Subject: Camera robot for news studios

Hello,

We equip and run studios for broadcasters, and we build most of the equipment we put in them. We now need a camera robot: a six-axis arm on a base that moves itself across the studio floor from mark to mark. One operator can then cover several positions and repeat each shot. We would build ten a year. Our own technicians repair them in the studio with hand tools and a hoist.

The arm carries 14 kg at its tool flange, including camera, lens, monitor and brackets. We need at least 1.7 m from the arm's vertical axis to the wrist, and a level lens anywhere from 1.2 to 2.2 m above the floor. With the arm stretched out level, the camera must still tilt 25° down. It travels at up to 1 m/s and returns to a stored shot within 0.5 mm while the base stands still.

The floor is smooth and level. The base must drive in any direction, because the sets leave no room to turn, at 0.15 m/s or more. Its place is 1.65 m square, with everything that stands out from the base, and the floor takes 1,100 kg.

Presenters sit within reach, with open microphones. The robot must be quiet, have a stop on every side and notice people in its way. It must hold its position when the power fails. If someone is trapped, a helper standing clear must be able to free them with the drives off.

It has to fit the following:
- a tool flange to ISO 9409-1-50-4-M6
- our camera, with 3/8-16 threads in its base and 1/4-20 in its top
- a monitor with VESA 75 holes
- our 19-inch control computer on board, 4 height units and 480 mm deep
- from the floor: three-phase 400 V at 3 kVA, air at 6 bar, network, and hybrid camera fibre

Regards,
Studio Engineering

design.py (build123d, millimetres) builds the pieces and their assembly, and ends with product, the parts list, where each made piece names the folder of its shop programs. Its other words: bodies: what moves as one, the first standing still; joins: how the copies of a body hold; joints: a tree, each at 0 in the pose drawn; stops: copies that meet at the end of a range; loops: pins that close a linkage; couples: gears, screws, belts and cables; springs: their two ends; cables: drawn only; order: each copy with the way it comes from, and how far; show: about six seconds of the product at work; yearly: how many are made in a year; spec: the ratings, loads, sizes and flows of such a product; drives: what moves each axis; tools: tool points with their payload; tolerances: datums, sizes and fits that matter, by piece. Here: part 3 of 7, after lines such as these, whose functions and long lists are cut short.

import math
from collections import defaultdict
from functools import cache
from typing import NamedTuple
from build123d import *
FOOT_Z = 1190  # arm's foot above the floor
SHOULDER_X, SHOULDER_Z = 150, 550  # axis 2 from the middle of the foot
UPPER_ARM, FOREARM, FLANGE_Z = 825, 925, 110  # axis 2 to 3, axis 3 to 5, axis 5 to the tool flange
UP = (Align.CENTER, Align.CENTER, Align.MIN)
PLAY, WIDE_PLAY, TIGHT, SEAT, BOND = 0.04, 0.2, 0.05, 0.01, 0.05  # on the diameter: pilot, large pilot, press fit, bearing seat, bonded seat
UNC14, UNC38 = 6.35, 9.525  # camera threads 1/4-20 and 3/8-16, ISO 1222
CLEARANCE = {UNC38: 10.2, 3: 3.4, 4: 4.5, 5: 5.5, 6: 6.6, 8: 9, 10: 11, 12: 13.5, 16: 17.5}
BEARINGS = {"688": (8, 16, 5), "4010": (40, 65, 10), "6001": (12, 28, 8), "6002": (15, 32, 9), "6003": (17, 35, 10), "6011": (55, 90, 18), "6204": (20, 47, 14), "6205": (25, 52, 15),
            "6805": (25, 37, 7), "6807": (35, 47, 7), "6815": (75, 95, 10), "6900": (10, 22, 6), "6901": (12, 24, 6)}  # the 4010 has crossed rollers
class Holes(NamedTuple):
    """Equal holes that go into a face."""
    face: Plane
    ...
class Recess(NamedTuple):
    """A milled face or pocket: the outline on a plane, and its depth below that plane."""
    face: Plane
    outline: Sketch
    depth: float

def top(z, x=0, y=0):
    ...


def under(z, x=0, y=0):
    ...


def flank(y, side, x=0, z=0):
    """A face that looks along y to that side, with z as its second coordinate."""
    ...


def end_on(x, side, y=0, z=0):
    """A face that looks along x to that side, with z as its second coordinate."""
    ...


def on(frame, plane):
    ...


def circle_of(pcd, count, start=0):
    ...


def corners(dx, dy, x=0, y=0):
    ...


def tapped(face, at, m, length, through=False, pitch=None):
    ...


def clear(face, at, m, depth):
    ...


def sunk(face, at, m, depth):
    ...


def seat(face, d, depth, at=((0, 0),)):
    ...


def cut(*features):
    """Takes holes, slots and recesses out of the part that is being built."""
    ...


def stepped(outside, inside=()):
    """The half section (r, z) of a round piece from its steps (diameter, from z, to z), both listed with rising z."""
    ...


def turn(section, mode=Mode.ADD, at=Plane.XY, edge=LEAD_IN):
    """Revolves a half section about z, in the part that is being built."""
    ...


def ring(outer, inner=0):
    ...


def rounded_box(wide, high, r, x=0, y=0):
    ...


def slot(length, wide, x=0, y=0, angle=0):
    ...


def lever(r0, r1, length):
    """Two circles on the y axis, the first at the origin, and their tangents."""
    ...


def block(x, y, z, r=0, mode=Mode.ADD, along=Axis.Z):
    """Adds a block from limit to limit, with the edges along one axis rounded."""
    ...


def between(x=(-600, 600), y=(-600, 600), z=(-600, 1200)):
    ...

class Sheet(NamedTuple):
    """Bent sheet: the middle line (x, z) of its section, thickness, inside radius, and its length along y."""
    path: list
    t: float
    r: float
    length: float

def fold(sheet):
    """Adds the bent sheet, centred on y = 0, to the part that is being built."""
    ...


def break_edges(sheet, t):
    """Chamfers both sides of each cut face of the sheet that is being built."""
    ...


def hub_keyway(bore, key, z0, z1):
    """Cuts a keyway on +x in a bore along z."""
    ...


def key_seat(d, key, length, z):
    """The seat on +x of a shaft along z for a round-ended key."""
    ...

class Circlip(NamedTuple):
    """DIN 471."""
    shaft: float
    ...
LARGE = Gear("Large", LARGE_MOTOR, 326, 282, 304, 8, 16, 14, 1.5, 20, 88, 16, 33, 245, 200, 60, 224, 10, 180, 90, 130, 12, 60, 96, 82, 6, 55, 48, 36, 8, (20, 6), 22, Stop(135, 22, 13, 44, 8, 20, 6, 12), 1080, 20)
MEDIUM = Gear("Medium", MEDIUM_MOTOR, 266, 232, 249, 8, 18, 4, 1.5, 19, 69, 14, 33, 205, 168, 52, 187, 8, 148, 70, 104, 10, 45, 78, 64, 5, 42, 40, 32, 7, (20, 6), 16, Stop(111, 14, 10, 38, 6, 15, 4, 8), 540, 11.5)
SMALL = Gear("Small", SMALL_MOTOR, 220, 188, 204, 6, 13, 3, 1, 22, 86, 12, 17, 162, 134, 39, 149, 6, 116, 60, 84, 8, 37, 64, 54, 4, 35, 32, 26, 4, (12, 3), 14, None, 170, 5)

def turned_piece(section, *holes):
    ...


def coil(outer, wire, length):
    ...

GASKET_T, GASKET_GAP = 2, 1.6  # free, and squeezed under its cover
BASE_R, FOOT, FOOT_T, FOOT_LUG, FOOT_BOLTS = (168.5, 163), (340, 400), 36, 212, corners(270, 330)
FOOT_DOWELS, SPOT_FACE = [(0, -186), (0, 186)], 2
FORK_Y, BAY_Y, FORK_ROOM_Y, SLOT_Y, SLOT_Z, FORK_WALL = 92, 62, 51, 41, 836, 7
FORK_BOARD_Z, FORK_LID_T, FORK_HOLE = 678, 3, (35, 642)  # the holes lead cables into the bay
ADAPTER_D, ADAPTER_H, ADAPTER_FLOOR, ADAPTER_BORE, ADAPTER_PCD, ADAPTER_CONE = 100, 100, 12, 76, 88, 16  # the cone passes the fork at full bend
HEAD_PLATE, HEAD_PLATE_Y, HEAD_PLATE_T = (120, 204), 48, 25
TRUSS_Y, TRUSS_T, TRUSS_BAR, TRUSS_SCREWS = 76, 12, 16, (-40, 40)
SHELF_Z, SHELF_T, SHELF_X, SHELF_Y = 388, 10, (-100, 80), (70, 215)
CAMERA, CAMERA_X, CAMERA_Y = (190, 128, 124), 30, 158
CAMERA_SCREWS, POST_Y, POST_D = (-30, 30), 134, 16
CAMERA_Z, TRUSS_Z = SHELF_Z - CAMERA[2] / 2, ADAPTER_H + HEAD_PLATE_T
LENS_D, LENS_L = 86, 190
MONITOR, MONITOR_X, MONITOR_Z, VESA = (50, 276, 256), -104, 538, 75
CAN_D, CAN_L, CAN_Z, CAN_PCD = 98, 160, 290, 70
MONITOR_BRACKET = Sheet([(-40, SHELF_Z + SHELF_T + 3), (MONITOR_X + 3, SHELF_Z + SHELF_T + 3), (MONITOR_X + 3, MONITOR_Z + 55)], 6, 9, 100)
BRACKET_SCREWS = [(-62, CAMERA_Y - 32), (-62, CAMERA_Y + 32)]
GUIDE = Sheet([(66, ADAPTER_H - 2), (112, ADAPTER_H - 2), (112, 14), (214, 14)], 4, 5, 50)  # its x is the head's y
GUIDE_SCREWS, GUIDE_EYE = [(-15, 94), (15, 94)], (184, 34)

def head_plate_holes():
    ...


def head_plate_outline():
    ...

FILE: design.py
@cache
def make_head_plate():
    with BuildPart() as plate:
        extrude(top(ADAPTER_H) * head_plate_outline(), amount=HEAD_PLATE_T)
        cut(*head_plate_holes().values())
    return plate.part


def truss_outline():
    """Four triangles in a frame, as seen along y; the can sits on the node in the middle."""
    a, b, c, d, e = (-58, TRUSS_Z), (58, TRUSS_Z), (SHELF_X[1], SHELF_Z), (SHELF_X[0], SHELF_Z), (0, CAN_Z)
    with BuildSketch() as outline:
        Polygon(a, b, c, d, align=None)
        for window in ((a, b, e), (b, c, e), (c, d, e), (d, a, e)):
            with BuildSketch(mode=Mode.SUBTRACT) as opening:
                Polygon(*window, align=None)
                offset(amount=-TRUSS_BAR / 2, kind=Kind.INTERSECTION)
                Polygon((-46, TRUSS_Z + 24), (46, TRUSS_Z + 24), (SHELF_X[1] - 14, SHELF_Z - 24), (SHELF_X[0] + 16, SHELF_Z - 24), align=None, mode=Mode.INTERSECT)
                fillet(opening.vertices(), 5)
        with Locations(e):
            Circle(CAN_PCD / 2 + 10)
    return outline.sketch


def truss_holes():
    return {"top": tapped(under(TRUSS_Z), [(x, 0) for x in TRUSS_SCREWS], 6, 14), "bottom": tapped(top(SHELF_Z), [(x, 0) for x in TRUSS_SCREWS], 6, 14),
            "can": clear(flank(TRUSS_T / 2, 1, z=CAN_Z), circle_of(CAN_PCD, 3, 90), 5, TRUSS_T)}


@cache
def make_camera_truss():
    with BuildPart() as truss:
        extrude(flank(0, -1) * truss_outline(), amount=TRUSS_T / 2, both=True)
        cut(*truss_holes().values())
    return truss.part


def camera_shelf_holes():
    face = top(SHELF_Z + SHELF_T)
    return {"truss": clear(face, [(x, TRUSS_Y) for x in TRUSS_SCREWS], 6, SHELF_T), "camera": clear(face, CAMERA_HOLES["base"].at, UNC38, SHELF_T),
            "bracket": tapped(face, BRACKET_SCREWS, 6, SHELF_T, through=True)}


@cache
def make_camera_shelf():
    with BuildPart() as shelf:
        block(SHELF_X, (SHELF_Y[0] - 6, SHELF_Y[1]), (SHELF_Z, SHELF_Z + SHELF_T), r=8)
        cut(*camera_shelf_holes().values())
    return shelf.part


POST_SHIM = (6.4, POST_D, 1)  # peeled to the camera's true height, so that the posts do not strain its body
CAMERA_POST = stepped([(POST_D, TRUSS_Z + POST_SHIM[2], SHELF_Z - CAMERA[2])])
POST_HOLES = [tapped(face, [(0, 0)], 6, 14) for face in (under(TRUSS_Z + POST_SHIM[2]), top(SHELF_Z - CAMERA[2]))]


@cache
def make_camera_post():
    with BuildPart() as post:
        turn(CAMERA_POST)
        cut(*POST_HOLES)
    return post.part


@cache
def make_monitor_bracket():
    with BuildPart() as bracket:
        fold(MONITOR_BRACKET)
        t = MONITOR_BRACKET.t
        cut(clear(top(SHELF_Z + SHELF_T + t), [(x, y - CAMERA_Y) for x, y in BRACKET_SCREWS], 6, t), clear(end_on(MONITOR_X + t, 1, z=MONITOR_Z), corners(VESA, VESA), 4, t))
    return bracket.part


@cache
def make_cable_guide():
    with BuildPart() as guide:
        fold(GUIDE)
        cut(clear(top(ADAPTER_H), [(y, x) for x, y in GUIDE_SCREWS], 5, GUIDE.t), Holes(top(20), [(GUIDE_EYE[0], 0)], GUIDE_EYE[1], 10))
    return guide.part


CAMERA_HOLES = {"base": tapped(top(SHELF_Z), [(x, CAMERA_Y) for x in CAMERA_SCREWS], UNC38, 7), "top": tapped(under(SHELF_Z - CAMERA[2]), [(x, -POST_Y) for x in CAMERA_SCREWS], UNC14, 7)}
LENS_MOUNT = end_on(CAMERA_X - CAMERA[0] / 2, -1, CAMERA_Y, CAMERA_Z)
CAMERA_SCREW, CAMERA_STUD = 14.3, (4.5, 10)  # 9/16 inch long; into the camera and into the post. ISO 1222 lets them stand out 4.5


@cache
def make_camera_stud():
    with BuildPart() as stud:
        turn(stepped([(UNC14, -CAMERA_STUD[0], 0), (6, 0, CAMERA_STUD[1])]), edge=0.4)
    return stud.part


@cache
def make_camera():
    rear = end_on(CAMERA_X + CAMERA[0] / 2, 1, CAMERA_Y, CAMERA_Z)
    with BuildPart() as camera:
        extrude(LENS_MOUNT * rounded_box(*CAMERA[1:], 10), amount=-CAMERA[0])
        cut(Recess(rear, rounded_box(108, 104, 6), 3), Holes(LENS_MOUNT, [(0, 0)], 50, 8), *CAMERA_HOLES.values())  # B4 bayonet
        with BuildSketch(rear.offset(-3)):
            with Locations((-36, -26), (36, -26), (0, 8)):
                Circle(13)
            with Locations((0, 36)):
                with GridLocations(22, 0, 4, 1):
                    Circle(6)
        extrude(amount=16)  # sockets
    return camera.part


@cache
def make_lens():
    with BuildPart() as lens:
        turn(stepped([(50, -8, 0), (64, 0, 20), (LENS_D - 6, 20, 70), (LENS_D, 70, 110), (LENS_D - 6, 110, 125), (LENS_D + 4, 125, LENS_L)]))
        loft([top(LENS_L - 5) * rounded_box(LENS_D + 6, LENS_D + 6, 30), top(LENS_L + 50) * rounded_box(128, 108, 8)])
        loft([top(LENS_L) * rounded_box(LENS_D - 6, LENS_D - 6, 30), top(LENS_L + 50) * rounded_box(122, 102, 6)], mode=Mode.SUBTRACT)
        block((30, 68), (-34, 30), (24, 140), r=14)  # zoom and focus servos
    return lens.part


MONITOR_HOLES = tapped(top(0), corners(VESA, VESA), 4, 10)  # VESA 75


@cache
def make_monitor():
    """Its back is z = 0, its screen looks to -z, and y points down."""
    with BuildPart() as monitor:
        extrude(rounded_box(*MONITOR[1:], 6), amount=-MONITOR[0])
        cut(Recess(under(-MONITOR[0]), rounded_box(MONITOR[1] - 26, MONITOR[2] - 56, 2), 3), MONITOR_HOLES)
        block((76, 100), (-72, 92), (0, 8), r=4)  # rail
        block((-92, -64), (30, 112), (0, 20), r=4)  # sockets
        with Locations((0, 84, 0)):
            with GridLocations(0, 9, 1, 5):
                Box(80, 4, 4, mode=Mode.SUBTRACT)  # vents
    return monitor.part


@cache
def make_tally_lamp():
    with BuildPart() as lamp:
        block((-27, 27), (MONITOR[2] / 2, MONITOR[2] / 2 + 42), (-36, -8), r=5)
    return lamp.part


CAN_HOLES = tapped(under(0), circle_of(CAN_PCD, 3, 90), 5, 10)


@cache
def make_fibre_adapter():
    with BuildPart() as can:
        turn(stepped([(CAN_D + 6, 0, 46), (CAN_D - 8, 46, 60), (CAN_D, 60, CAN_L - 24), (CAN_D - 26, CAN_L - 24, CAN_L)]), edge=2)
        cut(CAN_HOLES)
    return can.part


# ---------------------------------------------------------------- noise cover
QUILT = 5  # black cloth quilted on stiff acoustic fleece: shaped halves and flat gussets
COVER_Y = 153  # shoulder and elbow covers end here, toward the upper arm
ARM_COVER_Y = 181  # the upper arm's cover begins here
BASE_COVER_Z, NECK_Z, ELBOW_COVER_Z, SLEEVE_Z = (46, 235), 251, 160, (176, 620)

# Rows: z, x from and to, y from and to, fullness (2 is an ellipse), x and y of the widest lines.
BASE_COVER = [(30, -326, 326, -326, 326, 5.5, 0, 0), (70, -329, 329, -329, 329, 5.5, 0, 0), (115, -326, 326, -326, 326, 5, 0, 0), (165, -305, 305, -305, 305, 3.6, 0, 0),
              (210, -275, 275, -275, 275, 2.6, 0, 0), (235, -245, 245, -245, 245, 2.2, 0, 0), (262, -205, 205, -205, 205, 2, 0, 0)]
SHOULDER_COVER = [(215, -220, 224, -220, 236, 2, 0, 0), (275, -222, 228, -222, 236, 2, 0, 0), (315, -230, 246, -244, 238, 2.1, 0, 0), (348, -255, 300, -315, 244, 2.5, 10, 0), (388, -278, 350, -368, 250, 2.9, 25, 0),
                  (445, -284, 380, -380, 260, 3, 40, 0), (520, -276, 396, -376, 262, 3, 55, 0), (600, -250, 392, -356, 264, 3, 70, 0), (670, -205, 368, -322, 266, 3, 85, 0),
                  (718, -148, 330, -268, 258, 2.9, 95, 0), (750, -62, 266, -180, 215, 2.6, 100, 0), (763, 25, 178, -85, 105, 2.2, 100, 0), (766, 72, 128, -30, 36, 2, 100, 0)]
ARM_COVER = [(-256, -24, 24, 258, 300, 2, 0, 280), (-252, -68, 68, 215, 335, 2.2, 0, 280), (-232, -135, 135, 150, 390, 2.4, 0, 280), (-185, -195, 195, 115, 420, 2.6, 0, 280), (-100, -240, 240, 100, 440, 2.7, 0, 280),
             (10, -254, 254, 100, 452, 2.7, 0, 280), (130, -246, 246, 100, 448, 2.7, 0, 280), (215, -228, 228, 100, 432, 2.7, 0, 280), (330, -228, 228, 100, 440, 2.7, 0, 280), (550, -210, 210, 100, 432, 2.8, 0, 280),
             (740, -188, 188, 100, 422, 3.2, 0, 275), (850, -180, 180, 100, 420, 3.4, 0, 270), (930, -152, 152, 100, 412, 3.4, 0, 265), (978, -102, 102, 125, 378, 2.9, 0, 258),
             (996, -52, 52, 190, 315, 2.3, 0, 254), (999, -20, 20, 230, 278, 2, 0, 254)]
ELBOW_COVER = [(-250, -56, -4, -24, 26, 2, -30, 0), (-246, -105, 45, -75, 80, 2.3, -30, 0), (-228, -170, 110, -155, 175, 2.7, -30, 0), (-178, -214, 175, -208, 235, 2.9, -30, 0), (-90, -230, 238, -228, 255, 2.8, -30, 0),
               (10, -230, 270, -222, 260, 2.6, -30, 0), (85, -216, 248, -206, 255, 2.9, -30, 0), (160, -182, 188, -180, 240, 3.8, -30, 0), (190, -164, 166, -168, 232, 4, -30, 0)]
SLEEVE = [(150, -158, 158, -158, 158, 2, 0, 0), (230, -160, 160, -160, 160, 2, 0, 0), (330, -148, 148, -150, 150, 2, 0, 0), (380, -140, 140, -143, 143, 2, 0, 0), (450, -140, 140, -146, 146, 2.2, 0, 0),
          (550, -126, 126, -132, 132, 2.8, 0, 0), (650, -114, 114, -122, 122, 3.6, 0, 0)]


def evenly(rows, count):
    """Rows at even steps, on curves that pass through the given ones and never overshoot them."""
    steps = [math.hypot(b[0] - a[0], max(abs(v - u) for u, v in zip(a[1:5], b[1:5]))) for a, b in zip(rows, rows[1:])]
    rates = [[(v - u) / h for u, v in zip(a, b)] for a, b, h in zip(rows, rows[1:], steps)]
    slopes = [rates[0], *([2 * p * q / (p + q) if p * q > 0 else 0 for p, q in zip(a, b)] for a, b in zip(rates, rates[1:])), rates[-1]]
    out = []
    for i in range(count):
        s, k = i * sum(steps) / (count - 1), 0
        while k < len(steps) - 1 and s > steps[k]:
            s, k = s - steps[k], k + 1
        t, h = s / steps[k], steps[k]
        out.append([(1 + 2 * t) * (1 - t) ** 2 * a + t * (1 - t) ** 2 * h * p + t * t * (3 - 2 * t) * b + t * t * (t - 1) * h * q
                    for a, b, p, q in zip(rows[k], rows[k + 1], slopes[k], slopes[k + 1])])
    return out


def rim_points(z, x0, x1, y0, y1, n, x, y, count=48):
    """Points round one row."""
    points = []
    for k in range(count):
        c, s = math.cos(a := (k + count / 8) * 2 * math.pi / count), math.sin(a)
        r = (abs(c) ** n + abs(s) ** n) ** (-1 / n)
        points.append(Vector(x + r * c * (x1 - x if c > 0 else x - x0), y + r * s * (y1 - y if s > 0 else y - y0), z))
    return points


def lofted(rings):
    return Solid.make_loft([Wire([Edge.make_spline(ring, periodic=True, parameters=list(range(len(ring) + 1)))]) for ring in rings])


@cache
def skin_of(rows):
    """Rings of points on a cover, each with its outward normal."""
    fine = evenly(rows, 3 * len(rows) + 3)
    for _ in range(2):
        fine = [fine[0], *([(a + 2 * b + c) / 4 for a, b, c in zip(*fine[k - 1:k + 2])] for k in range(1, len(fine) - 1)), fine[-1]]
    skin = [rim_points(*row) for row in fine]
    return [[(p, (ring[(k + 1) % len(ring)] - ring[k - 1]).cross(high[k] - low[k]).normalized()) for k, p in enumerate(ring)]
            for low, ring, high in zip(skin[:1] + skin, skin, skin[1:] + skin[-1:])]


@cache
def cushion(rows, wall=0):
    """A smooth body through the rows; with a wall, the room that lies evenly so far inside it."""
    rings = [[p - normal * wall for p, normal in ring] for ring in skin_of(rows)]
    for i in (0, -1):
        level = sum(p.Z for p in rings[i]) / len(rings[i])
        rings[i] = [Vector(p.X, p.Y, level) for p in rings[i]]
    return lofted(rings)


def on_cover(rows, near, along):
    """The plane that touches a cover near a point, with x along that way."""
    at, normal = min((spot for ring in skin_of(tuple(rows)) for spot in ring), key=lambda spot: (spot[0] - Vector(near)).length)
    return Plane(at, normal.cross(Vector(along)).cross(normal), normal)


def quilted(rows, **limits):
    """The part of a cover that lies within the limits."""
    with BuildPart() as half:
        add(cushion(tuple(rows)))
        add(between(**limits), mode=Mode.INTERSECT)
        add(cushion(tuple(rows), QUILT), mode=Mode.SUBTRACT)
    return half.part


@cache
def make_base_cover():
    return quilted(BASE_COVER, x=(0, 600), z=BASE_COVER_Z)


@cache
def make_shoulder_cover(side):
    return quilted(SHOULDER_COVER, y=(0, COVER_Y) if side > 0 else (-600, 0), z=(NECK_Z, 1200))


@cache
def make_arm_cover(side):
    return quilted(ARM_COVER, x=sorted((0, 600 * side)), y=(ARM_COVER_Y, 600))


@cache
def make_elbow_cover(side):
    return quilted(ELBOW_COVER, x=sorted((0, 600 * side)), y=(-600, COVER_Y), z=(-600, ELBOW_COVER_Z))


@cache
def make_forearm_sleeve():
    return quilted(SLEEVE, x=(0, 600), z=SLEEVE_Z)


def gusset(rows, face, *openings):
    """A flat panel on that plane of a cover's end, less its openings, which hug the castings. Slits let it off without parting the joints."""
    with BuildPart() as panel:
        extrude(face.to_local_coords(cushion(tuple(rows)).intersect(Face(face))[0]), amount=QUILT, dir=(0, 0, 1))
        for opening in openings:
            extrude(opening, amount=QUILT, dir=(0, 0, 1), mode=Mode.SUBTRACT)
    return panel.part


def slit(way, y=0):
    return slot(400, 1.5, 0, y + 200 * way, 90)


GUSSET_FACES = {"base": top(BASE_COVER_Z[1]), "shoulder": flank(COVER_Y, 1), "arm": flank(ARM_COVER_Y, -1), "elbow": flank(COVER_Y, 1), "sleeve": under(SLEEVE_Z[0])}


@cache
def make_base_gusset():
    return gusset(BASE_COVER, GUSSET_FACES["base"], ring(2 * BASE_R[1] + 2.5), Rot(0, 0, 90) * slit(-1))


@cache
def make_shoulder_gusset():
    return gusset(SHOULDER_COVER, GUSSET_FACES["shoulder"], Pos(-SHOULDER_X, SHOULDER_Z) * ring(LARGE.d), rounded_box(170, 450, 20, y=215), rounded_box(800, 200, 20, y=NECK_Z - 100))


@cache
def make_arm_gusset():
    return gusset(ARM_COVER, GUSSET_FACES["arm"], ring(LARGE.d + 1), Pos(0, UPPER_ARM) * ring(MEDIUM.d + 1), slit(-1), slit(1, UPPER_ARM))


@cache
def make_elbow_gusset():
    return gusset(ELBOW_COVER, GUSSET_FACES["elbow"], ring(MEDIUM.d), rounded_box(800, 200, 20, y=ELBOW_COVER_Z + 100), slit(1))


@cache
def make_sleeve_gusset():
    return gusset(SLEEVE, GUSSET_FACES["sleeve"], ring(SMALL.d), slit(1))


PIPING_D, PIPING_SUNK = 8, 1
SEAMS = {"Neck piping": (SHOULDER_COVER, top(335), {"y": (-600, COVER_Y)}), "Shoulder piping": (SHOULDER_COVER, flank(-215, -1), {"z": (348, 1200)}),
         "Lower arm piping": (ARM_COVER, top(215), {"y": (ARM_COVER_Y, 600)}), "Upper arm piping": (ARM_COVER, top(735), {"y": (ARM_COVER_Y, 600)}),
         "Crown piping": (SHOULDER_COVER, top(650), {"y": (-600, -225)}), "Collar piping": (SHOULDER_COVER, flank(110, 1), {"z": (348, 1200)}),
         "Base piping": (BASE_COVER, top(150), {"x": (5, 600)}), "Elbow piping": (ELBOW_COVER, flank(-110, -1), {"z": (-600, ELBOW_COVER_Z)})}  # cover, plane of the seam, and its limits


@cache
def make_piping(name):
    # The corded seam between two panels. It parts at the zip, and is drawn in one
    rows, face, limits = SEAMS[name]
    seam = cushion(tuple(rows), PIPING_SUNK - PIPING_D / 2).intersect(Face(face))[0].outer_wire()
    room, points = between(**limits), [seam.position_at(k / 120) for k in range(120)]
    start = next(k for k, p in enumerate(points) if not room.is_inside(p))
    path = Edge.make_spline([p for p in points[start:] + points[:start] if room.is_inside(p)])
    with BuildPart() as piping:
        sweep(Plane(path @ 0, z_dir=path % 0) * ring(PIPING_D), path)
    return piping.part


CONDUIT_D, CONDUIT_PITCH, STRAP_T, STRAP_W = 26, 28, 3, 25
ARM_STRAPS = {"Rear arm cover-1": [on_cover(ARM_COVER, (-180, 395, 354), (0.35, 0.2, 1)), on_cover(ARM_COVER, (-50, 432, 555), (1, 0, 0.65))],
              "Front arm cover-1": [on_cover(ARM_COVER, (165, 385, 650), (1, -0.8, 0.7))]}
SLEEVE_STRAP, FORK_STRAP = on_cover(SLEEVE, (45, 135, 470), (-0.3, 0, 1)), Plane((0, FORK_Y + GASKET_GAP + FORK_LID_T, 740), (0, 0, 1), (0, 1, 0))


@cache
def make_conduit_strap():
    """A loop round both conduits, which run along x."""
    across = end_on(0, 1, z=CONDUIT_D / 2 + STRAP_T)
    with BuildPart() as strap:
        extrude(across * (slot(CONDUIT_PITCH + CONDUIT_D + 2 * STRAP_T, CONDUIT_D + 2 * STRAP_T) - slot(CONDUIT_PITCH + CONDUIT_D, CONDUIT_D)), amount=STRAP_W / 2, both=True)
    return strap.part


# ---------------------------------------------------------------- platform
FRAME, PROFILE, PALLET_T, CUSHION_H, DECK_T = 1200, 90, 20, 50, 25
FRAME_Z = CUSHION_H + PALLET_T
DECK_UNDER = FRAME_Z + PROFILE
DECK_Z = DECK_UNDER + DECK_T
OUTER_RAIL, INNER_RAIL = (FRAME - PROFILE) / 2, 325
CROSS_RAIL = FRAME - 2 * PROFILE
PALLET, CUSHION_D, CUSHION_EYE, INLET_R, OUTLET_R = 320, 290, 80, 100, 80  # air ways
INLET_SPIGOT, INLET_GROOVE, INLET_O_RING = (14, 8), (11.6, 3, 2.1), (11.5, 1.5)  # it seals and clocks the cushion; groove: diameter, height, width
PAD_AT, PAD_D, PAD_NECK, PAD_BORE, PAD_GRIP, SOLE_T = 134, 70, (34, 12), 20, 26, 3  # under the pallet's outer corner
PALLET_AT = corners(OUTER_RAIL + INNER_RAIL, OUTER_RAIL + INNER_RAIL)
PALLET_SCREWS = corners(OUTER_RAIL - INNER_RAIL, OUTER_RAIL - INNER_RAIL)
READER, READER_SCREWS = (300, 86, 55), (-100, 100)
G14 = (13.157, 1.337)  # pipe thread G1/4
SERVICE_HOLE, SERVICE_D, AIR_UNIT_AT, AIR_UNIT = (90, 170), 90, (-90, 170), (170, 64, 190)
AIR_INLET, EARTH_AT, COLUMN_EARTH, EARTH_LUG_T = (-258, -470), (170, 110), (170, 266), 2
BUNDLE_D, CLAMP_AT, CLAMP, CLAMP_SPACER = 44, (-400, -505), (30, 86, 33), 50  # strain relief of the floor cable
CLAMP_SCREWS = [(0, -33), (0, 33)]  # DIN 3015, size 6
HOLDER_CORNER, HOLDER_Y, HOLDER_REACH, HOLDER_D, HOLDER_STUD = 180, 582, 140, 16, (8, 8)  # a clip on a stand-off leads the cable over that corner
HOLDER_FACE = end_on(FRAME / 2, 1, HOLDER_Y, DECK_Z - DECK_T / 2)
WHEEL_DRIVES = [Pos(0, 460) * Rot(0, 0, 90), Pos(-214, -405) * Rot(0, 0, 210), Pos(214, -405) * Rot(0, 0, 330)]
SKIRT, SKIRT_Z_ENDS, SKIRT_HALF, SKIRT_SCREW_R, SKIRT_SCREWS, SKIRT_CORNER_R = 650, (22, 235), 565, 575, (-450, 0, 450), 40
SKIRT_PANEL = Sheet([(SKIRT_HALF, DECK_Z + 1), (596, DECK_Z + 1), (596, SKIRT_Z_ENDS[1] - 1), (SKIRT - 1, SKIRT_Z_ENDS[1] - 1), (SKIRT - 1, SKIRT_Z_ENDS[0])], 2, 2, 2 * SKIRT_HALF)
BUMPER_D, BUMPER_AT = 44, (SKIRT - 7, SKIRT_Z_ENDS[1] - 3)
HEM_SCREW_Y, HEM_SCREW_Z, HEM_TAB = SKIRT_HALF - 15, (48, 102), (10, 26)  # the screws at each end of a panel, and the corner's tabs behind them
HEM_HOLES = tapped(end_on(SKIRT - SKIRT_PANEL.t, 1), [(side * HEM_SCREW_Y, z) for side in (-1, 1) for z in HEM_SCREW_Z], 5, HEM_TAB[0], through=True)
SIDES = {0: -1, 90: 1, 180: 1, 270: 1}  # each side's angle, and the hand on which its scanner lies
SCANNER_Y, SCANNER_W, SCANNER_X, SCANNER_SCREW_Z = 205, 132, 652, 45
GUARD = Sheet([(FRAME / 2 + 1.5, 30), (FRAME / 2 + 1.5, 196.5), (704, 196.5)], 3, 3, 136)
GUARD_SCREWS = [(-57, DECK_Z - DECK_T / 2), (57, DECK_Z - DECK_T / 2)]


def profile_outline():
    """T-slot profile 90 x 90, with eight slots of 10."""
    with BuildSketch() as outline:
        RectangleRounded(PROFILE, PROFILE, 3)
        RectangleRounded(30, 30, 5, mode=Mode.SUBTRACT)
        with GridLocations(45, 45, 2, 2):
            Circle(5, mode=Mode.SUBTRACT)
        with PolarLocations(0, 4):
            with GridLocations(0, 45, 1, 2):
                Polygon((46, -5), (46, 5), (40, 5), (40, 10), (37, 10), (32.5, 5), (32.5, -5), (37, -10), (40, -10), (40, -5), align=None, mode=Mode.SUBTRACT)
    return outline.sketch


def rail_holes(length):
    return clear(top(PROFILE / 2), [(x, 0) for x in (-INNER_RAIL, INNER_RAIL, *((-OUTER_RAIL, OUTER_RAIL) if length == FRAME else READER_SCREWS))], 10, PROFILE)


@cache
def make_frame_rail(length):
    with BuildPart() as rail:
        extrude(Plane.YZ * profile_outline(), amount=length / 2, both=True)
        cut(rail_holes(length))
    return rail.part


def turned_points(angle, points):
    return [tuple(round(v, 2) for v in Vector(*p).rotate(Axis.Z, angle))[:2] for p in points]


def base_plate_holes():
    upper, lower = top(DECK_Z), under(DECK_UNDER)
    through = lambda face, at, m: tapped(face, at if face is upper else [(x, -y) for x, y in at], m, DECK_T, through=True)
    holes = {"frame": through(lower, [(x + u, y + v) for x, y in PALLET_AT for u, v in PALLET_SCREWS] + [(x, -OUTER_RAIL) for x in READER_SCREWS], 10),
             "drives": through(lower, [tuple((drive * Pos(*p)).position)[:2] for drive in WHEEL_DRIVES for p in DRIVE_SCREWS], 8), "column": through(upper, COLUMN_SCREWS, 12),
             "skirt": tapped(upper, [p for angle in SIDES for p in turned_points(angle, [(SKIRT_SCREW_R, y) for y in SKIRT_SCREWS])], 6, 12),
             "corners": tapped(upper, corners(2 * SKIRT_SCREW_R + 6, 2 * SKIRT_SCREW_R + 6), 6, 12),
             "inlet": tapped(upper, [AIR_INLET], G14[0], DECK_T, through=True, pitch=G14[1]), "earth": tapped(upper, [EARTH_AT], 6, 12),
             "clamp": tapped(upper, [(CLAMP_AT[0] + x, CLAMP_AT[1] + y) for x, y in CLAMP_SCREWS], 6, 15),
             "holder": tapped(on(Rot(0, 0, HOLDER_CORNER), HOLDER_FACE), [(0, 0)], HOLDER_STUD[0], HOLDER_STUD[1] + 2),
             "air": tapped(upper, [(AIR_UNIT_AT[0] + x, AIR_UNIT_AT[1]) for x in (-AIR_UNIT[0] / 2 - 10, AIR_UNIT[0] / 2 + 10)], 6, 12)}
    return holes | {f"guard {angle}": tapped(on(Rot(0, 0, angle), end_on(FRAME / 2, 1, hand * SCANNER_Y)), GUARD_SCREWS, 6, 12) for angle, hand in SIDES.items()}


@cache
def make_base_plate():
    with BuildPart() as plate:
        extrude(top(DECK_UNDER) * rounded_box(FRAME, FRAME, 10), amount=DECK_T)
        cut(Holes(top(DECK_Z), [SERVICE_HOLE], SERVICE_D, DECK_T), *base_plate_holes().values())
        break_edges(plate, DECK_T)
    return plate.part


PALLET_HOLES = {"screws": clear(top(PALLET_T), PALLET_SCREWS, 10, PALLET_T), "cushion": tapped(under(0), [(0, 0)], 10, PALLET_T, through=True),
                "pad": tapped(under(0), [(-PAD_AT, -PAD_AT), (PAD_AT, -PAD_AT)], 12, PALLET_T, through=True),
                "inlet": tapped(top(PALLET_T), [(0, -INLET_R)], G14[0], PALLET_T - INLET_SPIGOT[1] - 1, through=True, pitch=G14[1]),
                "spigot": seat(under(0), INLET_SPIGOT[0], INLET_SPIGOT[1] + 1, [(0, INLET_R)])._replace(flat=True)}


@cache
def make_cushion_pallet():
    with BuildPart() as pallet:
        extrude(rounded_box(PALLET, PALLET, 10), amount=PALLET_T)
        break_edges(pallet, PALLET_T)
        cut(*PALLET_HOLES.values())
    return pallet.part


CUSHION_BACK = 4


@cache
def make_air_cushion():
    """A ring-shaped diaphragm on its backing plate, at rest."""
    with BuildPart() as cushion_ring:
        extrude(top(CUSHION_H) * ring(CUSHION_D, CLEARANCE[10]), amount=-CUSHION_BACK)
        spigot = top(CUSHION_H, 0, -INLET_R)
        turn(stepped([(INLET_SPIGOT[0] - 0.1, -1, INLET_SPIGOT[1])]), at=spigot)
        extrude(spigot.offset(INLET_GROOVE[1]) * ring(INLET_SPIGOT[0], INLET_GROOVE[0]), amount=INLET_GROOVE[2], mode=Mode.SUBTRACT)
        with BuildSketch(Plane.XZ):
            with Locations(((CUSHION_D + CUSHION_EYE + 10) / 4, CUSHION_H / 2)):
                RectangleRounded((CUSHION_D - CUSHION_EYE - 14) / 2, CUSHION_H - 4, 20)
                RectangleRounded((CUSHION_D - CUSHION_EYE - 14) / 2 - 6, CUSHION_H - 10, 17, mode=Mode.SUBTRACT)
        revolve(axis=Axis.Z)
        cut(Holes(spigot.offset(INLET_SPIGOT[1]), [(0, 0)], 8, INLET_SPIGOT[1] + 12), Holes(under(0), circle_of(2 * OUTLET_R, 3), 4, 8))
    return cushion_ring.part


@cache
def make_inlet_o_ring():
    with BuildPart() as o_ring:
        Torus((INLET_SPIGOT[0] + INLET_GROOVE[0]) / 4, INLET_O_RING[1] / 2)
    return o_ring.part


STANDING_PAD = stepped([(PAD_D, SOLE_T, CUSHION_H - PAD_NECK[1]), (PAD_NECK[0], CUSHION_H - PAD_NECK[1], CUSHION_H)],
                       [(PAD_BORE, SOLE_T, CUSHION_H - PAD_GRIP), (CLEARANCE[12], CUSHION_H - PAD_GRIP, CUSHION_H)])


@cache
def make_standing_pad():
    return turned_piece(STANDING_PAD)


@cache
def make_pad_sole():
    with BuildPart() as sole:
        extrude(ring(PAD_D - 2, PAD_BORE + 2), amount=SOLE_T)
    return sole.part


@cache
def make_flow_valve():
    with BuildPart() as valve:
        turn(stepped([(G14[0], -9, 0), (18, 0, 28), (10, 28, 42)]))
        extrude(flank(0, -1, z=16) * ring(17), amount=28)
        cut(Holes(under(-9), [(0, 0)], 7, 28), Holes(flank(-28, -1, z=16), [(0, 0)], 7, 28))
    return valve.part


FITTING_H = 30


@cache
def make_air_fitting():
    with BuildPart() as fitting:
        with BuildSketch():
            RegularPolygon(8.5, 6, major_radius=False)
        extrude(amount=8)
        turn(stepped([(G14[0], -9, 0), (15, 0, FITTING_H)]))
        cut(Holes(top(FITTING_H), [(0, 0)], 8, FITTING_H + 9))
    return fitting.part


@cache
def make_earth_lug():
    with BuildPart() as lug:
        extrude(lever(7, 3, 18) - ring(6.4), amount=EARTH_LUG_T, dir=(0, 0, 1))
        extrude(flank(12, 1, z=3.5) * ring(7), amount=12)
    return lug.part


SPACER_HOLES = clear(top(CLAMP_SPACER), CLAMP_SCREWS, 6, CLAMP_SPACER)


@cache
def make_clamp_spacer():
    with BuildPart() as spacer:
        Box(*CLAMP[:2], CLAMP_SPACER, align=UP)
        cut(SPACER_HOLES)
    return spacer.part


@cache
def make_clamp_half():
    with BuildPart() as half:
        Box(*CLAMP, align=UP)
        cut(Holes(end_on(CLAMP[0] / 2, 1, z=CLAMP[2]), [(0, 0)], BUNDLE_D, CLAMP[0]), clear(top(CLAMP[2]), CLAMP_SCREWS, 6, CLAMP[2]))
    return half.part


@cache
def make_floor_reader():
    with BuildPart() as reader:
        block((-READER[0] / 2, READER[0] / 2), (-READER[1] / 2, READER[1] / 2), (FRAME_Z - READER[2], FRAME_Z), r=6)
        at = [(x, 0) for x in READER_SCREWS]
        cut(clear(top(FRAME_Z), at, 10, READER[2]), sunk(under(FRAME_Z - READER[2]), at, 10, READER[2] - PALLET_T))
    return reader.part


@cache
def make_air_unit():
    # Filter, regulator with gauge, valve and pressure switch on one foot
    wide, deep, high = AIR_UNIT
    with BuildPart() as unit:
        block((-wide / 2 - 20, wide / 2 + 20), (-deep / 2, deep / 2), (0, 4), r=4)
        block((-wide / 2, wide / 2), (-deep / 2, deep / 2), (high - 100, high - 40), r=8)
        with Locations((-wide / 3, 0), (0, 0), (wide / 3, 0)):
            Cylinder(23, high - 90, align=UP)
        extrude(top(high - 40) * ring(44), amount=40)
        extrude(flank(deep / 2, 1, z=high - 70) * ring(48), amount=18)
        cut(clear(top(4), [(-wide / 2 - 10, 0), (wide / 2 + 10, 0)], 6, 4))
    return unit.part


# Wheel drives: the origin is on the floor under the wheel, and the axle runs along x
# Each wheel is bolted to a hollow axle, which runs in two bearings in the slider: 1.4 kN on the nearer at most, of 2.6 that it bears.
# The gear motor's shaft has play in the axle, and passes only torque.
WHEEL_D, ROLLER_D, ROLLERS, WHEEL_DISC, WHEEL_WEB, WHEEL_BORE, WHEEL_PCD = 125, 25, 5, 30, (50, 18), 22, 34  # web: diameter, thickness
SLIDER_X, SLIDER_W, SLIDER_Z, SLIDER_BOSS = (-58, -32), 144, (26, 153), (68, -18)  # boss: diameter, end
GEARMOTOR_X, GEARMOTOR, GEARMOTOR_SUNK = SLIDER_X[0], (62, 155, 14, 34, 40, 52), 8.5  # motor: diameter, length, shaft, its length, boss, bolt circle
AXLE_BEARINGS, AXLE_FLANGE, AXLE_CLIP = (-51, -25), 42, Circlip(25, 1.2, 23.9, 1.3, 3, 2)
WHEEL_TORQUE, WHEEL_PEAK, WHEEL_RPM, WHEEL_KEY = 20, 24, 30, (GEARMOTOR[2], 5, 20, 21)
GUIDE_Y, GUIDE_Z, GUIDE_H, GUIDE_RAIL, CARRIAGE, WHEEL_TRAVEL = (-52, 52), 110, 14, (24, 8.5, 88), (40, 60), (-20, 4)
CARRIAGE_Z = GUIDE_Z - sum(WHEEL_TRAVEL) / 2
WHEEL_SPRING, WHEEL_SPRING_Z = (20, 3, 26, 150), 60  # outside, wire, coils, free length; its seat. Two press with 650 N while the robot stands
BRACKET_X, BRACKET_NOTCH = SLIDER_X[0] - GUIDE_H, (66, 100)
DRIVE_BRACKET = Sheet([(BRACKET_X - 2.5, 62), (BRACKET_X - 2.5, DECK_UNDER - 2.5), (BRACKET_X - 60, DECK_UNDER - 2.5)], 5, 5, 140)
DRIVE_SCREWS = [(BRACKET_X - 28, y) for y in GUIDE_Y]
RAIL_HOLES = tapped(end_on(BRACKET_X, -1, z=GUIDE_Z), [(0, -30), (0, 0), (0, 25)], 4, GUIDE_RAIL[1], through=True)
CARRIAGE_HOLES = tapped(end_on(SLIDER_X[0], 1, z=CARRIAGE_Z), corners(28, 28), 3, 5)
GEARMOTOR_HOLES = tapped(end_on(GEARMOTOR_X, 1, z=WHEEL_D / 2), circle_of(GEARMOTOR[5], 4, 45), 5, 10)
WHEEL_SHAFT = GEARMOTOR_HOLES.face.location * Rot(0, 0, 90)  # its key lies on top
WHEEL_AXLE = WHEEL_SHAFT * Pos(0, 0, -GEARMOTOR_X)
AXLE_HOLES = tapped(top(-WHEEL_WEB[1] / 2), circle_of(WHEEL_PCD, 6), 4, -WHEEL_WEB[1] / 2 - SLIDER_BOSS[1] - 1, through=True)


def both_guides(holes):
    return [(u + y, v) for y in GUIDE_Y for u, v in holes.at]


@cache
def make_drive_bracket():
    with BuildPart() as bracket:
        fold(DRIVE_BRACKET)
        cut(Recess(end_on(BRACKET_X, 1), slot(2 * BRACKET_NOTCH[1], BRACKET_NOTCH[0], angle=90), DRIVE_BRACKET.t),
            clear(top(DECK_UNDER), DRIVE_SCREWS, 8, DRIVE_BRACKET.t), clear(RAIL_HOLES.face.offset(DRIVE_BRACKET.t), both_guides(RAIL_HOLES), 4, DRIVE_BRACKET.t))
    return bracket.part


@cache
def make_guide_rail():
    wide, high, length = GUIDE_RAIL
    with BuildPart() as rail:
        block((BRACKET_X, BRACKET_X + high), (-wide / 2, wide / 2), (GUIDE_Z - length / 2, GUIDE_Z + length / 2))
        for end, travel in zip((-1, 1), WHEEL_TRAVEL):  # end stops
            block((BRACKET_X + high, BRACKET_X + high + 3), (-8, 8), (CARRIAGE_Z + end * CARRIAGE[1] / 2 + travel, GUIDE_Z + end * length / 2))
        cut(RAIL_HOLES)
    return rail.part


@cache
def make_guide_carriage():
    ends = CARRIAGE_Z - CARRIAGE[1] / 2, CARRIAGE_Z + CARRIAGE[1] / 2
    with BuildPart() as carriage:
        block((BRACKET_X + 3.5, SLIDER_X[0]), (-CARRIAGE[0] / 2, CARRIAGE[0] / 2), ends)
        block((BRACKET_X, BRACKET_X + GUIDE_RAIL[1] + 0.03), (-GUIDE_RAIL[0] / 2 - 0.03, GUIDE_RAIL[0] / 2 + 0.03), ends, mode=Mode.SUBTRACT)
        cut(CARRIAGE_HOLES)
    return carriage.part


def wheel_slider_holes():
    thick, front, back = SLIDER_X[1] - SLIDER_X[0], end_on(SLIDER_BOSS[1], 1, z=WHEEL_D / 2), end_on(SLIDER_X[0], -1, z=WHEEL_D / 2)
    (_, outside, wide), long, blind = BEARINGS["6805"], SLIDER_BOSS[1] - SLIDER_X[0], lambda face, d, depth: seat(face, d, depth)._replace(flat=True)
    return {"axle": Holes(front, [(0, 0)], outside - 3, long), "front bearing": blind(front, outside, SLIDER_BOSS[1] - AXLE_BEARINGS[1]),
            "motor": blind(back, GEARMOTOR[4], 3), "rear bearing": blind(back.offset(-3), outside, AXLE_BEARINGS[0] + wide - SLIDER_X[0] - 3),
            "motor screws": clear(front, GEARMOTOR_HOLES.at, 5, long), "motor heads": sunk(front, GEARMOTOR_HOLES.at, 5, GEARMOTOR_SUNK),
            "carriage": clear(end_on(SLIDER_X[1], 1, z=CARRIAGE_Z), both_guides(CARRIAGE_HOLES), 3, thick),
            "springs": Holes(top(SLIDER_Z[1], sum(SLIDER_X) / 2), [(0, y) for y in GUIDE_Y], WHEEL_SPRING[0] + 0.5, SLIDER_Z[1] - WHEEL_SPRING_Z, flat=True)}


@cache
def make_wheel_slider():
    with BuildPart() as slider:
        block(SLIDER_X, (-SLIDER_W / 2, SLIDER_W / 2), SLIDER_Z, r=8, along=Axis.X)
        extrude(end_on(SLIDER_X[1], 1, z=WHEEL_D / 2) * ring(SLIDER_BOSS[0]), amount=SLIDER_BOSS[1] - SLIDER_X[1])
        cut(*wheel_slider_holes().values())
    return slider.part


def wheel_axle_section():
    start, collar, face = AXLE_BEARINGS[0] - 4, SLIDER_BOSS[1], -WHEEL_WEB[1] / 2
    return stepped([(AXLE_CLIP.shaft + SEAT, start, collar), (AXLE_CLIP.shaft + 3, collar, collar + 1), (AXLE_FLANGE, collar + 1, face), (WHEEL_BORE - PLAY, face, face + 6)], [(GEARMOTOR[2], start, face + 6)])


@cache
def make_wheel_axle():
    with BuildPart() as axle:
        turn(wheel_axle_section())
        extrude(top(AXLE_BEARINGS[0]) * ring(AXLE_FLANGE, AXLE_CLIP.groove), amount=-AXLE_CLIP.groove_wide, mode=Mode.SUBTRACT)
        hub_keyway(*WHEEL_KEY[:2], SLIDER_X[0], 0)
        cut(AXLE_HOLES)
    return axle.part


@cache
def make_wheel_spring():
    return coil(*WHEEL_SPRING[:2], DECK_UNDER - WHEEL_SPRING_Z)


@cache
def make_gear_motor():
    d, length, shaft, _, boss, _ = GEARMOTOR
    with BuildPart() as motor:
        turn(stepped([(d - 4, -length, 14 - length), (d - 0.2, 14 - length, -50), (d, -50, 0), (boss - PLAY, 0, 2.5)]), at=GEARMOTOR_HOLES.face)
        cut(GEARMOTOR_HOLES, Holes(GEARMOTOR_HOLES.face.offset(2.5), [(0, 0)], shaft + 0.02, 20), Holes(GEARMOTOR_HOLES.face.offset(-12), [(0, 0)], boss, 5.5))
    return motor.part


@cache
def make_gear_motor_shaft():
    _, _, d, length, boss, _ = GEARMOTOR
    with BuildPart() as shaft:
        turn(stepped([(boss - 1, -17.4, -12.1), (d - PLAY, -12.1, length)]), at=GEARMOTOR_HOLES.face)  # with its planet carrier
        keyway = key_seat(*WHEEL_KEY)
        cut(keyway._replace(face=on(WHEEL_SHAFT, keyway.face.offset(1)), depth=keyway.depth + 1))
    return shaft.part


@cache
def make_omni_wheel():
    """Two rows of barrel rollers, each of which turns across the wheel."""
    axle, pitch_r, half = end_on(0, 1, z=WHEEL_D / 2), (WHEEL_D - ROLLER_D) / 2, 20
    end_r = math.sqrt((WHEEL_D / 2) ** 2 - half ** 2) - pitch_r
    with BuildPart() as roller:
        with BuildSketch():
            with BuildLine():
                Polyline((-half, end_r), (-half, 0), (half, 0), (half, end_r))
                ThreePointArc((half, end_r), (0, ROLLER_D / 2), (-half, end_r))
            make_face()
        revolve(axis=Axis.X)
    with BuildPart() as wheel:
        turn(stepped([(2 * pitch_r - 4, -WHEEL_DISC / 2, WHEEL_DISC / 2)]), at=axle)
        for row, side in enumerate((-1, 1)):
            with Locations(*[axle.location * Rot(0, 0, (k + row / 2) * 360 / ROLLERS) * Pos(0, -pitch_r, side * 10) for k in range(ROLLERS)]):
                add(roller.part)
        web = on(WHEEL_AXLE, top(WHEEL_WEB[1] / 2))
        cut(*[Holes(end_on(side * WHEEL_DISC / 2, side, z=WHEEL_D / 2), [(0, 0)], WHEEL_WEB[0], (WHEEL_DISC - WHEEL_WEB[1]) / 2) for side in (-1, 1)],
            Holes(web, [(0, 0)], WHEEL_BORE, WHEEL_WEB[1]), clear(web, AXLE_HOLES.at, AXLE_HOLES.d, WHEEL_WEB[1]))
    return wheel.part


# Skirt and scanners, drawn for the side that looks to +x.
@cache
def make_skirt_panel(hand):
    with BuildPart() as panel:
        fold(SKIRT_PANEL)
        block((SKIRT - 5, SKIRT + 5), (hand * SCANNER_Y - SCANNER_W / 2 - 8, hand * SCANNER_Y + SCANNER_W / 2 + 8), (0, 203), r=6, along=Axis.X, mode=Mode.SUBTRACT)
        break_edges(panel, SKIRT_PANEL.t)
        cut(clear(top(DECK_Z + 2), [(SKIRT_SCREW_R, y) for y in SKIRT_SCREWS], 6, 2), clear(end_on(SKIRT, 1), HEM_HOLES.at, 5, SKIRT_PANEL.t))
    return panel.part


def bumper_outline():
    """A round foam profile with a notch for the skirt's upper edge."""
    with BuildSketch() as outline:
        with Locations(BUMPER_AT):
            Circle(BUMPER_D / 2)
        with Locations((SKIRT, SKIRT_Z_ENDS[1])):
            Rectangle(60, 60, align=(Align.MAX, Align.MAX), mode=Mode.SUBTRACT)
    return outline.sketch


@cache
def make_bumper():
    with BuildPart() as bumper:
        extrude(flank(0, -1) * bumper_outline(), amount=SKIRT_HALF, both=True)
    return bumper.part


CORNER_WALL = 4
CORNER_HOLES = [Holes(on(Rot(0, 0, 90 * (at[0] < 0)), HEM_HOLES.face), [at], HEM_HOLES.d + 1, HEM_TAB[0]) for at in HEM_HOLES.at]  # for heat-set inserts


@cache
def make_skirt_corner(holder):
    inner, bend, (low, high) = SKIRT_PANEL.path[1][0] - 1, SKIRT - SKIRT_CORNER_R, SKIRT_Z_ENDS
    with BuildPart() as corner:
        block((400, SKIRT), (400, SKIRT), (low, high), r=SKIRT_CORNER_R)
        block((400, SKIRT - CORNER_WALL), (400, SKIRT - CORNER_WALL), (0, DECK_Z), r=SKIRT_CORNER_R - CORNER_WALL, mode=Mode.SUBTRACT)
        with BuildSketch(top(DECK_Z)):
            add(rounded_box(2 * (SKIRT - CORNER_WALL), 2 * (SKIRT - CORNER_WALL), SKIRT_CORNER_R - CORNER_WALL))
            Rectangle(2 * (inner + CORNER_WALL), 2 * (inner + CORNER_WALL), mode=Mode.SUBTRACT)
        extrude(amount=high - CORNER_WALL - DECK_Z, mode=Mode.SUBTRACT)
        block((400, inner), (400, inner), (DECK_Z + CORNER_WALL, high), r=4, mode=Mode.SUBTRACT)
        with BuildLine(top(BUMPER_AT[1])) as rim:
            FilletPolyline((BUMPER_AT[0], SKIRT_HALF), (BUMPER_AT[0], BUMPER_AT[0]), (SKIRT_HALF, BUMPER_AT[0]), radius=BUMPER_AT[0] - bend)
        sweep(flank(SKIRT_HALF, 1, *BUMPER_AT) * ring(BUMPER_D), rim.wire())
        block((SKIRT_HALF, 700), (SKIRT_HALF, 700), (0, 300), mode=Mode.INTERSECT)
        for hole in CORNER_HOLES:
            extrude(hole.face * slot(2 * HEM_TAB[1], HEM_TAB[1], *hole.at[0]), amount=-HEM_TAB[0])
        cut(clear(top(DECK_Z + CORNER_WALL), [(SKIRT_SCREW_R + 3, SKIRT_SCREW_R + 3)], 6, CORNER_WALL), *CORNER_HOLES)
        if holder:
            cut(Holes(HOLDER_FACE.offset(SKIRT - FRAME / 2), [(0, 0)], HOLDER_D + 2, CORNER_WALL))
    return corner.part


@cache
def make_bundle_holder():
    # Its ring opens, and is drawn in one
    with BuildPart() as holder:
        turn(stepped([(HOLDER_STUD[0], -HOLDER_STUD[1], 0), (HOLDER_D, 0, HOLDER_REACH - BUNDLE_D / 2)]))
        with BuildSketch(top(SKIRT - FRAME / 2 + 2)):
            RegularPolygon(12, 6, major_radius=False)
        extrude(amount=20)
        extrude(flank(0, 1, z=HOLDER_REACH) * ring(BUNDLE_D + 8, BUNDLE_D - 0.2), amount=10, both=True)
    return holder.part


@cache
def make_corner_insert():
    with BuildPart() as insert:
        extrude(ring(CORNER_HOLES[0].d, HEM_HOLES.d), amount=-HEM_TAB[0])
    return insert.part


SCANNER_HOLES = tapped(end_on(FRAME / 2 + GUARD.t, -1), [(-45, SCANNER_SCREW_Z), (45, SCANNER_SCREW_Z)], 5, 10)
SCANNER_SOCKET, SCANNER_SOCKET_Z, GUARD_WINDOW = (16, 12), 50, (36, 24)


@cache
def make_scanner_guard():
    with BuildPart() as guard:
        fold(GUARD)
        block((500, GUARD.path[-1][0]), (-GUARD.length / 2, GUARD.length / 2), (0, 250), r=45, mode=Mode.INTERSECT)
        back = end_on(FRAME / 2 + GUARD.t, 1)
        cut(clear(back, GUARD_SCREWS, 6, GUARD.t), clear(back, SCANNER_HOLES.at, 5, GUARD.t), Recess(back, rounded_box(*GUARD_WINDOW, 6, y=SCANNER_SOCKET_Z), GUARD.t))
    return guard.part


@cache
def make_scanner_body():
    with BuildPart() as body:
        block((500, SCANNER_X + 54), (-SCANNER_W / 2, SCANNER_W / 2), (24, 88), r=45)
        block((400, FRAME / 2 + GUARD.t), (-100, 100), (0, 100), mode=Mode.SUBTRACT)
        extrude(SCANNER_HOLES.face * Pos(0, SCANNER_SOCKET_Z) * ring(SCANNER_SOCKET[0]), amount=SCANNER_SOCKET[1])
        cut(SCANNER_HOLES, Recess(end_on(SCANNER_X + 54, 1, z=66), rounded_box(38, 14, 2), 1.5))  # display
    return body.part


@cache
def make_scanner_hood():
    with BuildPart() as hood:
        turn([(0, 88), (47, 88), (47, 112), (36, 118), (45, 168), (45, 182), (0, 182)], at=top(0, SCANNER_X), edge=1.5)
    return hood.part


# ---------------------------------------------------------------- column
POST_TUBE, POST_X, POST_YS, COLUMN_TOP = (76.1, 10), 284, (-355, 275), 1235
COLUMN_Y, COLUMN_FOOT_T, COLUMN_TOP_T, PANEL_T, PANEL_SET = sum(POST_YS) / 2, 12, 25, 3, 21  # panels lie so far outside the posts' middles
POSTS = [(side * POST_X, y) for side in (-1, 1) for y in POST_YS]
COLUMN_Z = (DECK_Z + COLUMN_FOOT_T, FOOT_Z - COLUMN_TOP_T)
COLUMN_SIZE = (2 * (POST_X + PANEL_SET), POST_YS[1] - POST_YS[0] + 2 * PANEL_SET)

COLUMN_SCREWS = [(side * 265, COLUMN_Y + y) for side in (-1, 1) for y in (-220, 0, 220)]
COLUMN_SIDES = {"right": end_on(COLUMN_SIZE[0] / 2, 1, COLUMN_Y), "left": end_on(-COLUMN_SIZE[0] / 2, -1, COLUMN_Y),
                "front": flank(POST_YS[1] + PANEL_SET, 1), "rear": flank(POST_YS[0] - PANEL_SET, -1)}
PANEL_GAP, PANEL_SCREWS = 34, (-200, -70, 70, 200)
PANEL_SCREW_Z = (DECK_Z + COLUMN_FOOT_T / 2, FOOT_Z - COLUMN_TOP_T / 2)
STOP_Z, STOP_HOLE, STOP_NOTCH, HEADER_Z = 1192, 22.3, (80, 60), 1150
VENT_Z, VENT_SLOT, VENT_PITCH, FAN, FAN_SCREWS = (480, 1040), (62, 8), (72, 21), (120, 25), 105
ARM_CABLE_AT, ARM_CABLE_SLOT, CONDUIT_AT, CONDUIT_HOLE = (0, -245), (140, 60), (-205, -342), 36  # the slot passes the plug's hood
# The conduit stands by its own stiffness in a ball swivel below the column's top, and follows the arm from there as one free loop.
MAST_D, MAST_FOOT, MAST_SCREWS, MAST_REACH, MAST_CLIP = 32, (40, 20, 24), [(-10, 0), (10, 0)], 44, (48, 14)  # the foot stands beside the conduit
MAST = Pos(CONDUIT_AT[0] + MAST_REACH, CONDUIT_AT[1], FOOT_Z)
RACK_U, RACK_Z, RACK_Y, RACK_UNITS, RACK_HOLES, RACK_EARS, RACK_RAIL = 44.45, 200, POST_YS[0] - 6, 21, 465, 482.6, (20, 6)  # IEC 60297
RACK_BODY, RACK_GAP, RACK_PANEL_T, RACK_HOLE_Z = 444, 1, 3, (6.35, 38.1)
RACK = {"controller": (0, 12, 420), "patch": (12, 1, 60), "computer": (13, 4, 480), "shelf": (18, 1, 260)}  # lowest unit, units, depth
SLIDE_ANGLE, SLIDE_L, SLIDE_UNITS = (50, 4), POST_YS[1] - POST_YS[0] + 15, ("controller", "computer")  # angles from post to post carry these


def column_outline():
    with BuildSketch() as outline:
        with Locations((0, COLUMN_Y)):
            Rectangle(*COLUMN_SIZE)
        with Locations(*POSTS):
            Circle(POST_TUBE[0] / 2 + 2)
    return outline.sketch


def panel_screws(z):
    return {name: tapped(face, [(u, z) for u in PANEL_SCREWS], 5, 10) for name, face in COLUMN_SIDES.items()}


def column_foot_holes():
    panels = {name: holes for name, holes in panel_screws(PANEL_SCREW_Z[0]).items() if name != "rear"}
    return panels | {"earth": tapped(top(COLUMN_Z[0]), [COLUMN_EARTH], 6, COLUMN_FOOT_T, through=True)}


@cache
def make_column_foot():
    with BuildPart() as foot:
        extrude(top(DECK_Z) * column_outline(), amount=COLUMN_FOOT_T)
        break_edges(foot, COLUMN_FOOT_T)
        face = top(COLUMN_Z[0])
        cut(Recess(face, rounded_box(420, 520, 30, y=-20), COLUMN_FOOT_T), clear(face, COLUMN_SCREWS, 12, COLUMN_FOOT_T), *column_foot_holes().values())
    return foot.part


def column_top_holes():
    face = top(FOOT_Z)
    return {"arm": tapped(face, turned_points(90, FOOT_BOLTS), 16, COLUMN_TOP_T, through=True), "dowels": seat(face, 12, COLUMN_TOP_T, turned_points(90, FOOT_DOWELS)),
            "caps": tapped(face, POSTS, 8, COLUMN_TOP_T, through=True), "mast": tapped(on(MAST, top(0)), MAST_SCREWS, 6, 12), **panel_screws(PANEL_SCREW_Z[1])}


@cache
def make_column_top():
    with BuildPart() as plate:
        extrude(top(COLUMN_Z[1]) * column_outline(), amount=COLUMN_TOP_T)
        for name, face in COLUMN_SIDES.items():  # room for the stop buttons
            cut(Recess(top(FOOT_Z, face.origin.X, face.origin.Y), Rot(0, 0, 90 * (name in ("left", "right"))) * rounded_box(STOP_NOTCH[0], 2 * STOP_NOTCH[1], 14), COLUMN_TOP_T))
        break_edges(plate, COLUMN_TOP_T)
        cut(Recess(top(FOOT_Z), slot(*ARM_CABLE_SLOT, *ARM_CABLE_AT), COLUMN_TOP_T), Holes(top(FOOT_Z), [CONDUIT_AT], CONDUIT_HOLE, COLUMN_TOP_T), *column_top_holes().values())
    return plate.part


@cache
def make_column_post():
    with BuildPart() as post:
        extrude(ring(POST_TUBE[0], POST_TUBE[0] - 2 * POST_TUBE[1]), amount=COLUMN_Z[1] - COLUMN_Z[0])
    return post.part


CAP_GRIP = 12
POST_CAP = stepped([(POST_TUBE[0] + 4, 0, COLUMN_TOP - FOOT_Z)], [(9.5, 0, CAP_GRIP), (16, CAP_GRIP, COLUMN_TOP - FOOT_Z)])


@cache
def make_post_cap():
    with BuildPart() as cap:
        turn(POST_CAP)
    return cap.part


MAST_FOOT_HOLES = clear(top(MAST_FOOT[2]), MAST_SCREWS, 6, MAST_FOOT[2])


@cache
def make_mast_foot():
    with BuildPart() as foot:
        Box(*MAST_FOOT, align=UP)
        cut(MAST_FOOT_HOLES)
    return foot.part


@cache
def make_mast_clip():
    # Its ball grips the conduit's ribs, and is drawn in one with it
    d, high = MAST_CLIP
    with BuildPart() as clip:
        with BuildSketch():
            add(rounded_box(MAST_REACH + MAST_FOOT[0] / 2, MAST_FOOT[1], 3, x=MAST_FOOT[0] / 4 - MAST_REACH / 2))
            with Locations((-MAST_REACH, 0)):
                Circle(d / 2)
                Circle(MAST_D / 2, mode=Mode.SUBTRACT)
        extrude(amount=high)
        cut(clear(top(high), MAST_SCREWS, 6, high))
    return clip.part


RACK_RAIL_X = POST_X - POST_TUBE[0] / 2 - RACK_RAIL[0] / 2


def rack_rail_holes():
    """The rail's middle is the origin; its holes lie toward -x."""
    mid = sum(COLUMN_Z) / 2
    return tapped(top(RACK_RAIL[1]), [(RACK_HOLES / 2 - RACK_RAIL_X, RACK_Z + u * RACK_U + z - mid) for u in range(RACK_UNITS) for z in RACK_HOLE_Z], 6, RACK_RAIL[1], through=True)


@cache
def make_rack_rail():
    with BuildPart() as rail:
        Box(RACK_RAIL[0], COLUMN_Z[1] - COLUMN_Z[0], RACK_RAIL[1], align=UP)
        cut(rack_rail_holes())
    return rail.part


@cache
def make_slide_angle():
    leg, wall = SLIDE_ANGLE
    with BuildPart() as angle:
        with BuildSketch(Plane.XZ):
            Polygon((0, 0), (leg, 0), (leg, wall), (wall, wall), (wall, leg), (0, leg), align=None)
        extrude(amount=SLIDE_L / 2, both=True)
    return angle.part


def panel(span, low, vents=()):
    """A panel between two posts: x across, y the height above the floor, its inner face on z = 0."""
    face = top(PANEL_T)
    with BuildPart() as sheet:
        with BuildSketch():
            add(rounded_box(span - 2 * PANEL_GAP, COLUMN_TOP - low, 3, y=(COLUMN_TOP + low) / 2))
            for z in vents:
                with Locations((0, z)):
                    with GridLocations(*VENT_PITCH, 3, 9):
                        SlotOverall(*VENT_SLOT, mode=Mode.SUBTRACT)
        extrude(amount=PANEL_T)
        break_edges(sheet, PANEL_T)
        cut(Holes(face, [(0, STOP_Z)], STOP_HOLE, PANEL_T), clear(face, [(u, z) for u in PANEL_SCREWS for z in PANEL_SCREW_Z if z > low], 5, PANEL_T),
            *[clear(face, corners(FAN_SCREWS, FAN_SCREWS, y=z), 4, PANEL_T) for z in vents])
    return sheet.part


@cache
def make_side_panel():
    return panel(POST_YS[1] - POST_YS[0], DECK_Z, VENT_Z)


@cache
def make_front_panel():
    return panel(2 * POST_X, DECK_Z)


@cache
def make_header_panel():
    return panel(2 * POST_X, HEADER_Z)


FAN_HOLES = tapped(top(0), corners(FAN_SCREWS, FAN_SCREWS), 4, 10)


@cache
def make_fan():
    with BuildPart() as fan:
        extrude(rounded_box(FAN[0], FAN[0], 6) - ring(FAN[0] - 4), amount=-FAN[1])
        extrude(top(-2) * ring(44), amount=4 - FAN[1])
        with Locations((0, 0, 3 - FAN[1])):
            Box(FAN[0] - 2, 4, 3)
            Box(4, FAN[0] - 2, 3)
        with Locations(*[Rot(0, 0, k * 360 / 7) * Pos(37, 0, -11) * Rot(35, 0, 0) for k in range(7)]):
            Box(36, 24, 1.5)
        cut(FAN_HOLES)
    return fan.part


STOP_DISC_T = 1


@cache
def make_stop_disc():
    with BuildPart() as disc:
        extrude(ring(76, STOP_HOLE), amount=STOP_DISC_T)
    return disc.part


@cache
def make_stop_button_body():
    """The collar's underside is z = 0."""
    with BuildPart() as body:
        turn(stepped([(22, -13, 0), (29.5, 0, 11)]))
        cut(Holes(top(11), [(0, 0)], 18.2, 6))
    return body.part


@cache
def make_stop_button_head():
    with BuildPart() as head:
        turn([(0, 10), (9, 10), (9, 20), (20, 20), (20, 39), (0, 39)], edge=0)
        fillet(head.edges().group_by(Axis.Z)[-1], 9.5)
    return head.part


@cache
def make_stop_button_nut():
    with BuildPart() as nut:
        extrude(top(-PANEL_T - STOP_DISC_T) * ring(29, 22), amount=-6)
    return nut.part


@cache
def make_stop_button_contacts():
    with BuildPart() as contacts:
        block((-14.5, 14.5), (-14.5, 14.5), (-19, -13), r=2)
        block((-10, 10), (-19, 19), (-47, -19))
    return contacts.part


# Rack units. The back of the ears is z = 0, the front looks to +z, and y is the height above the unit's lower edge.
def rack_screws(unit):
    units = RACK[unit][1]
    return [(side * RACK_HOLES / 2, z) for side in (-1, 1) for z in (RACK_HOLE_Z[0], (units - 1) * RACK_U + RACK_HOLE_Z[1])]


def rack_case(unit):
    """Adds a case with its front plate, and gives its height."""
    _, units, deep = RACK[unit]
    high = units * RACK_U
    block((-RACK_EARS / 2, RACK_EARS / 2), (0.4, high - 0.4), (0, RACK_PANEL_T))
    block((-RACK_BODY / 2, RACK_BODY / 2), (RACK_GAP, high - RACK_GAP - SLIDE_ANGLE[1] * (unit == "patch")), (-deep, 0))
    cut(clear(top(RACK_PANEL_T), rack_screws(unit), 6, RACK_PANEL_T))
    return high


def raised(outline, high, z=RACK_PANEL_T):
    extrude(top(z) * outline, amount=high)
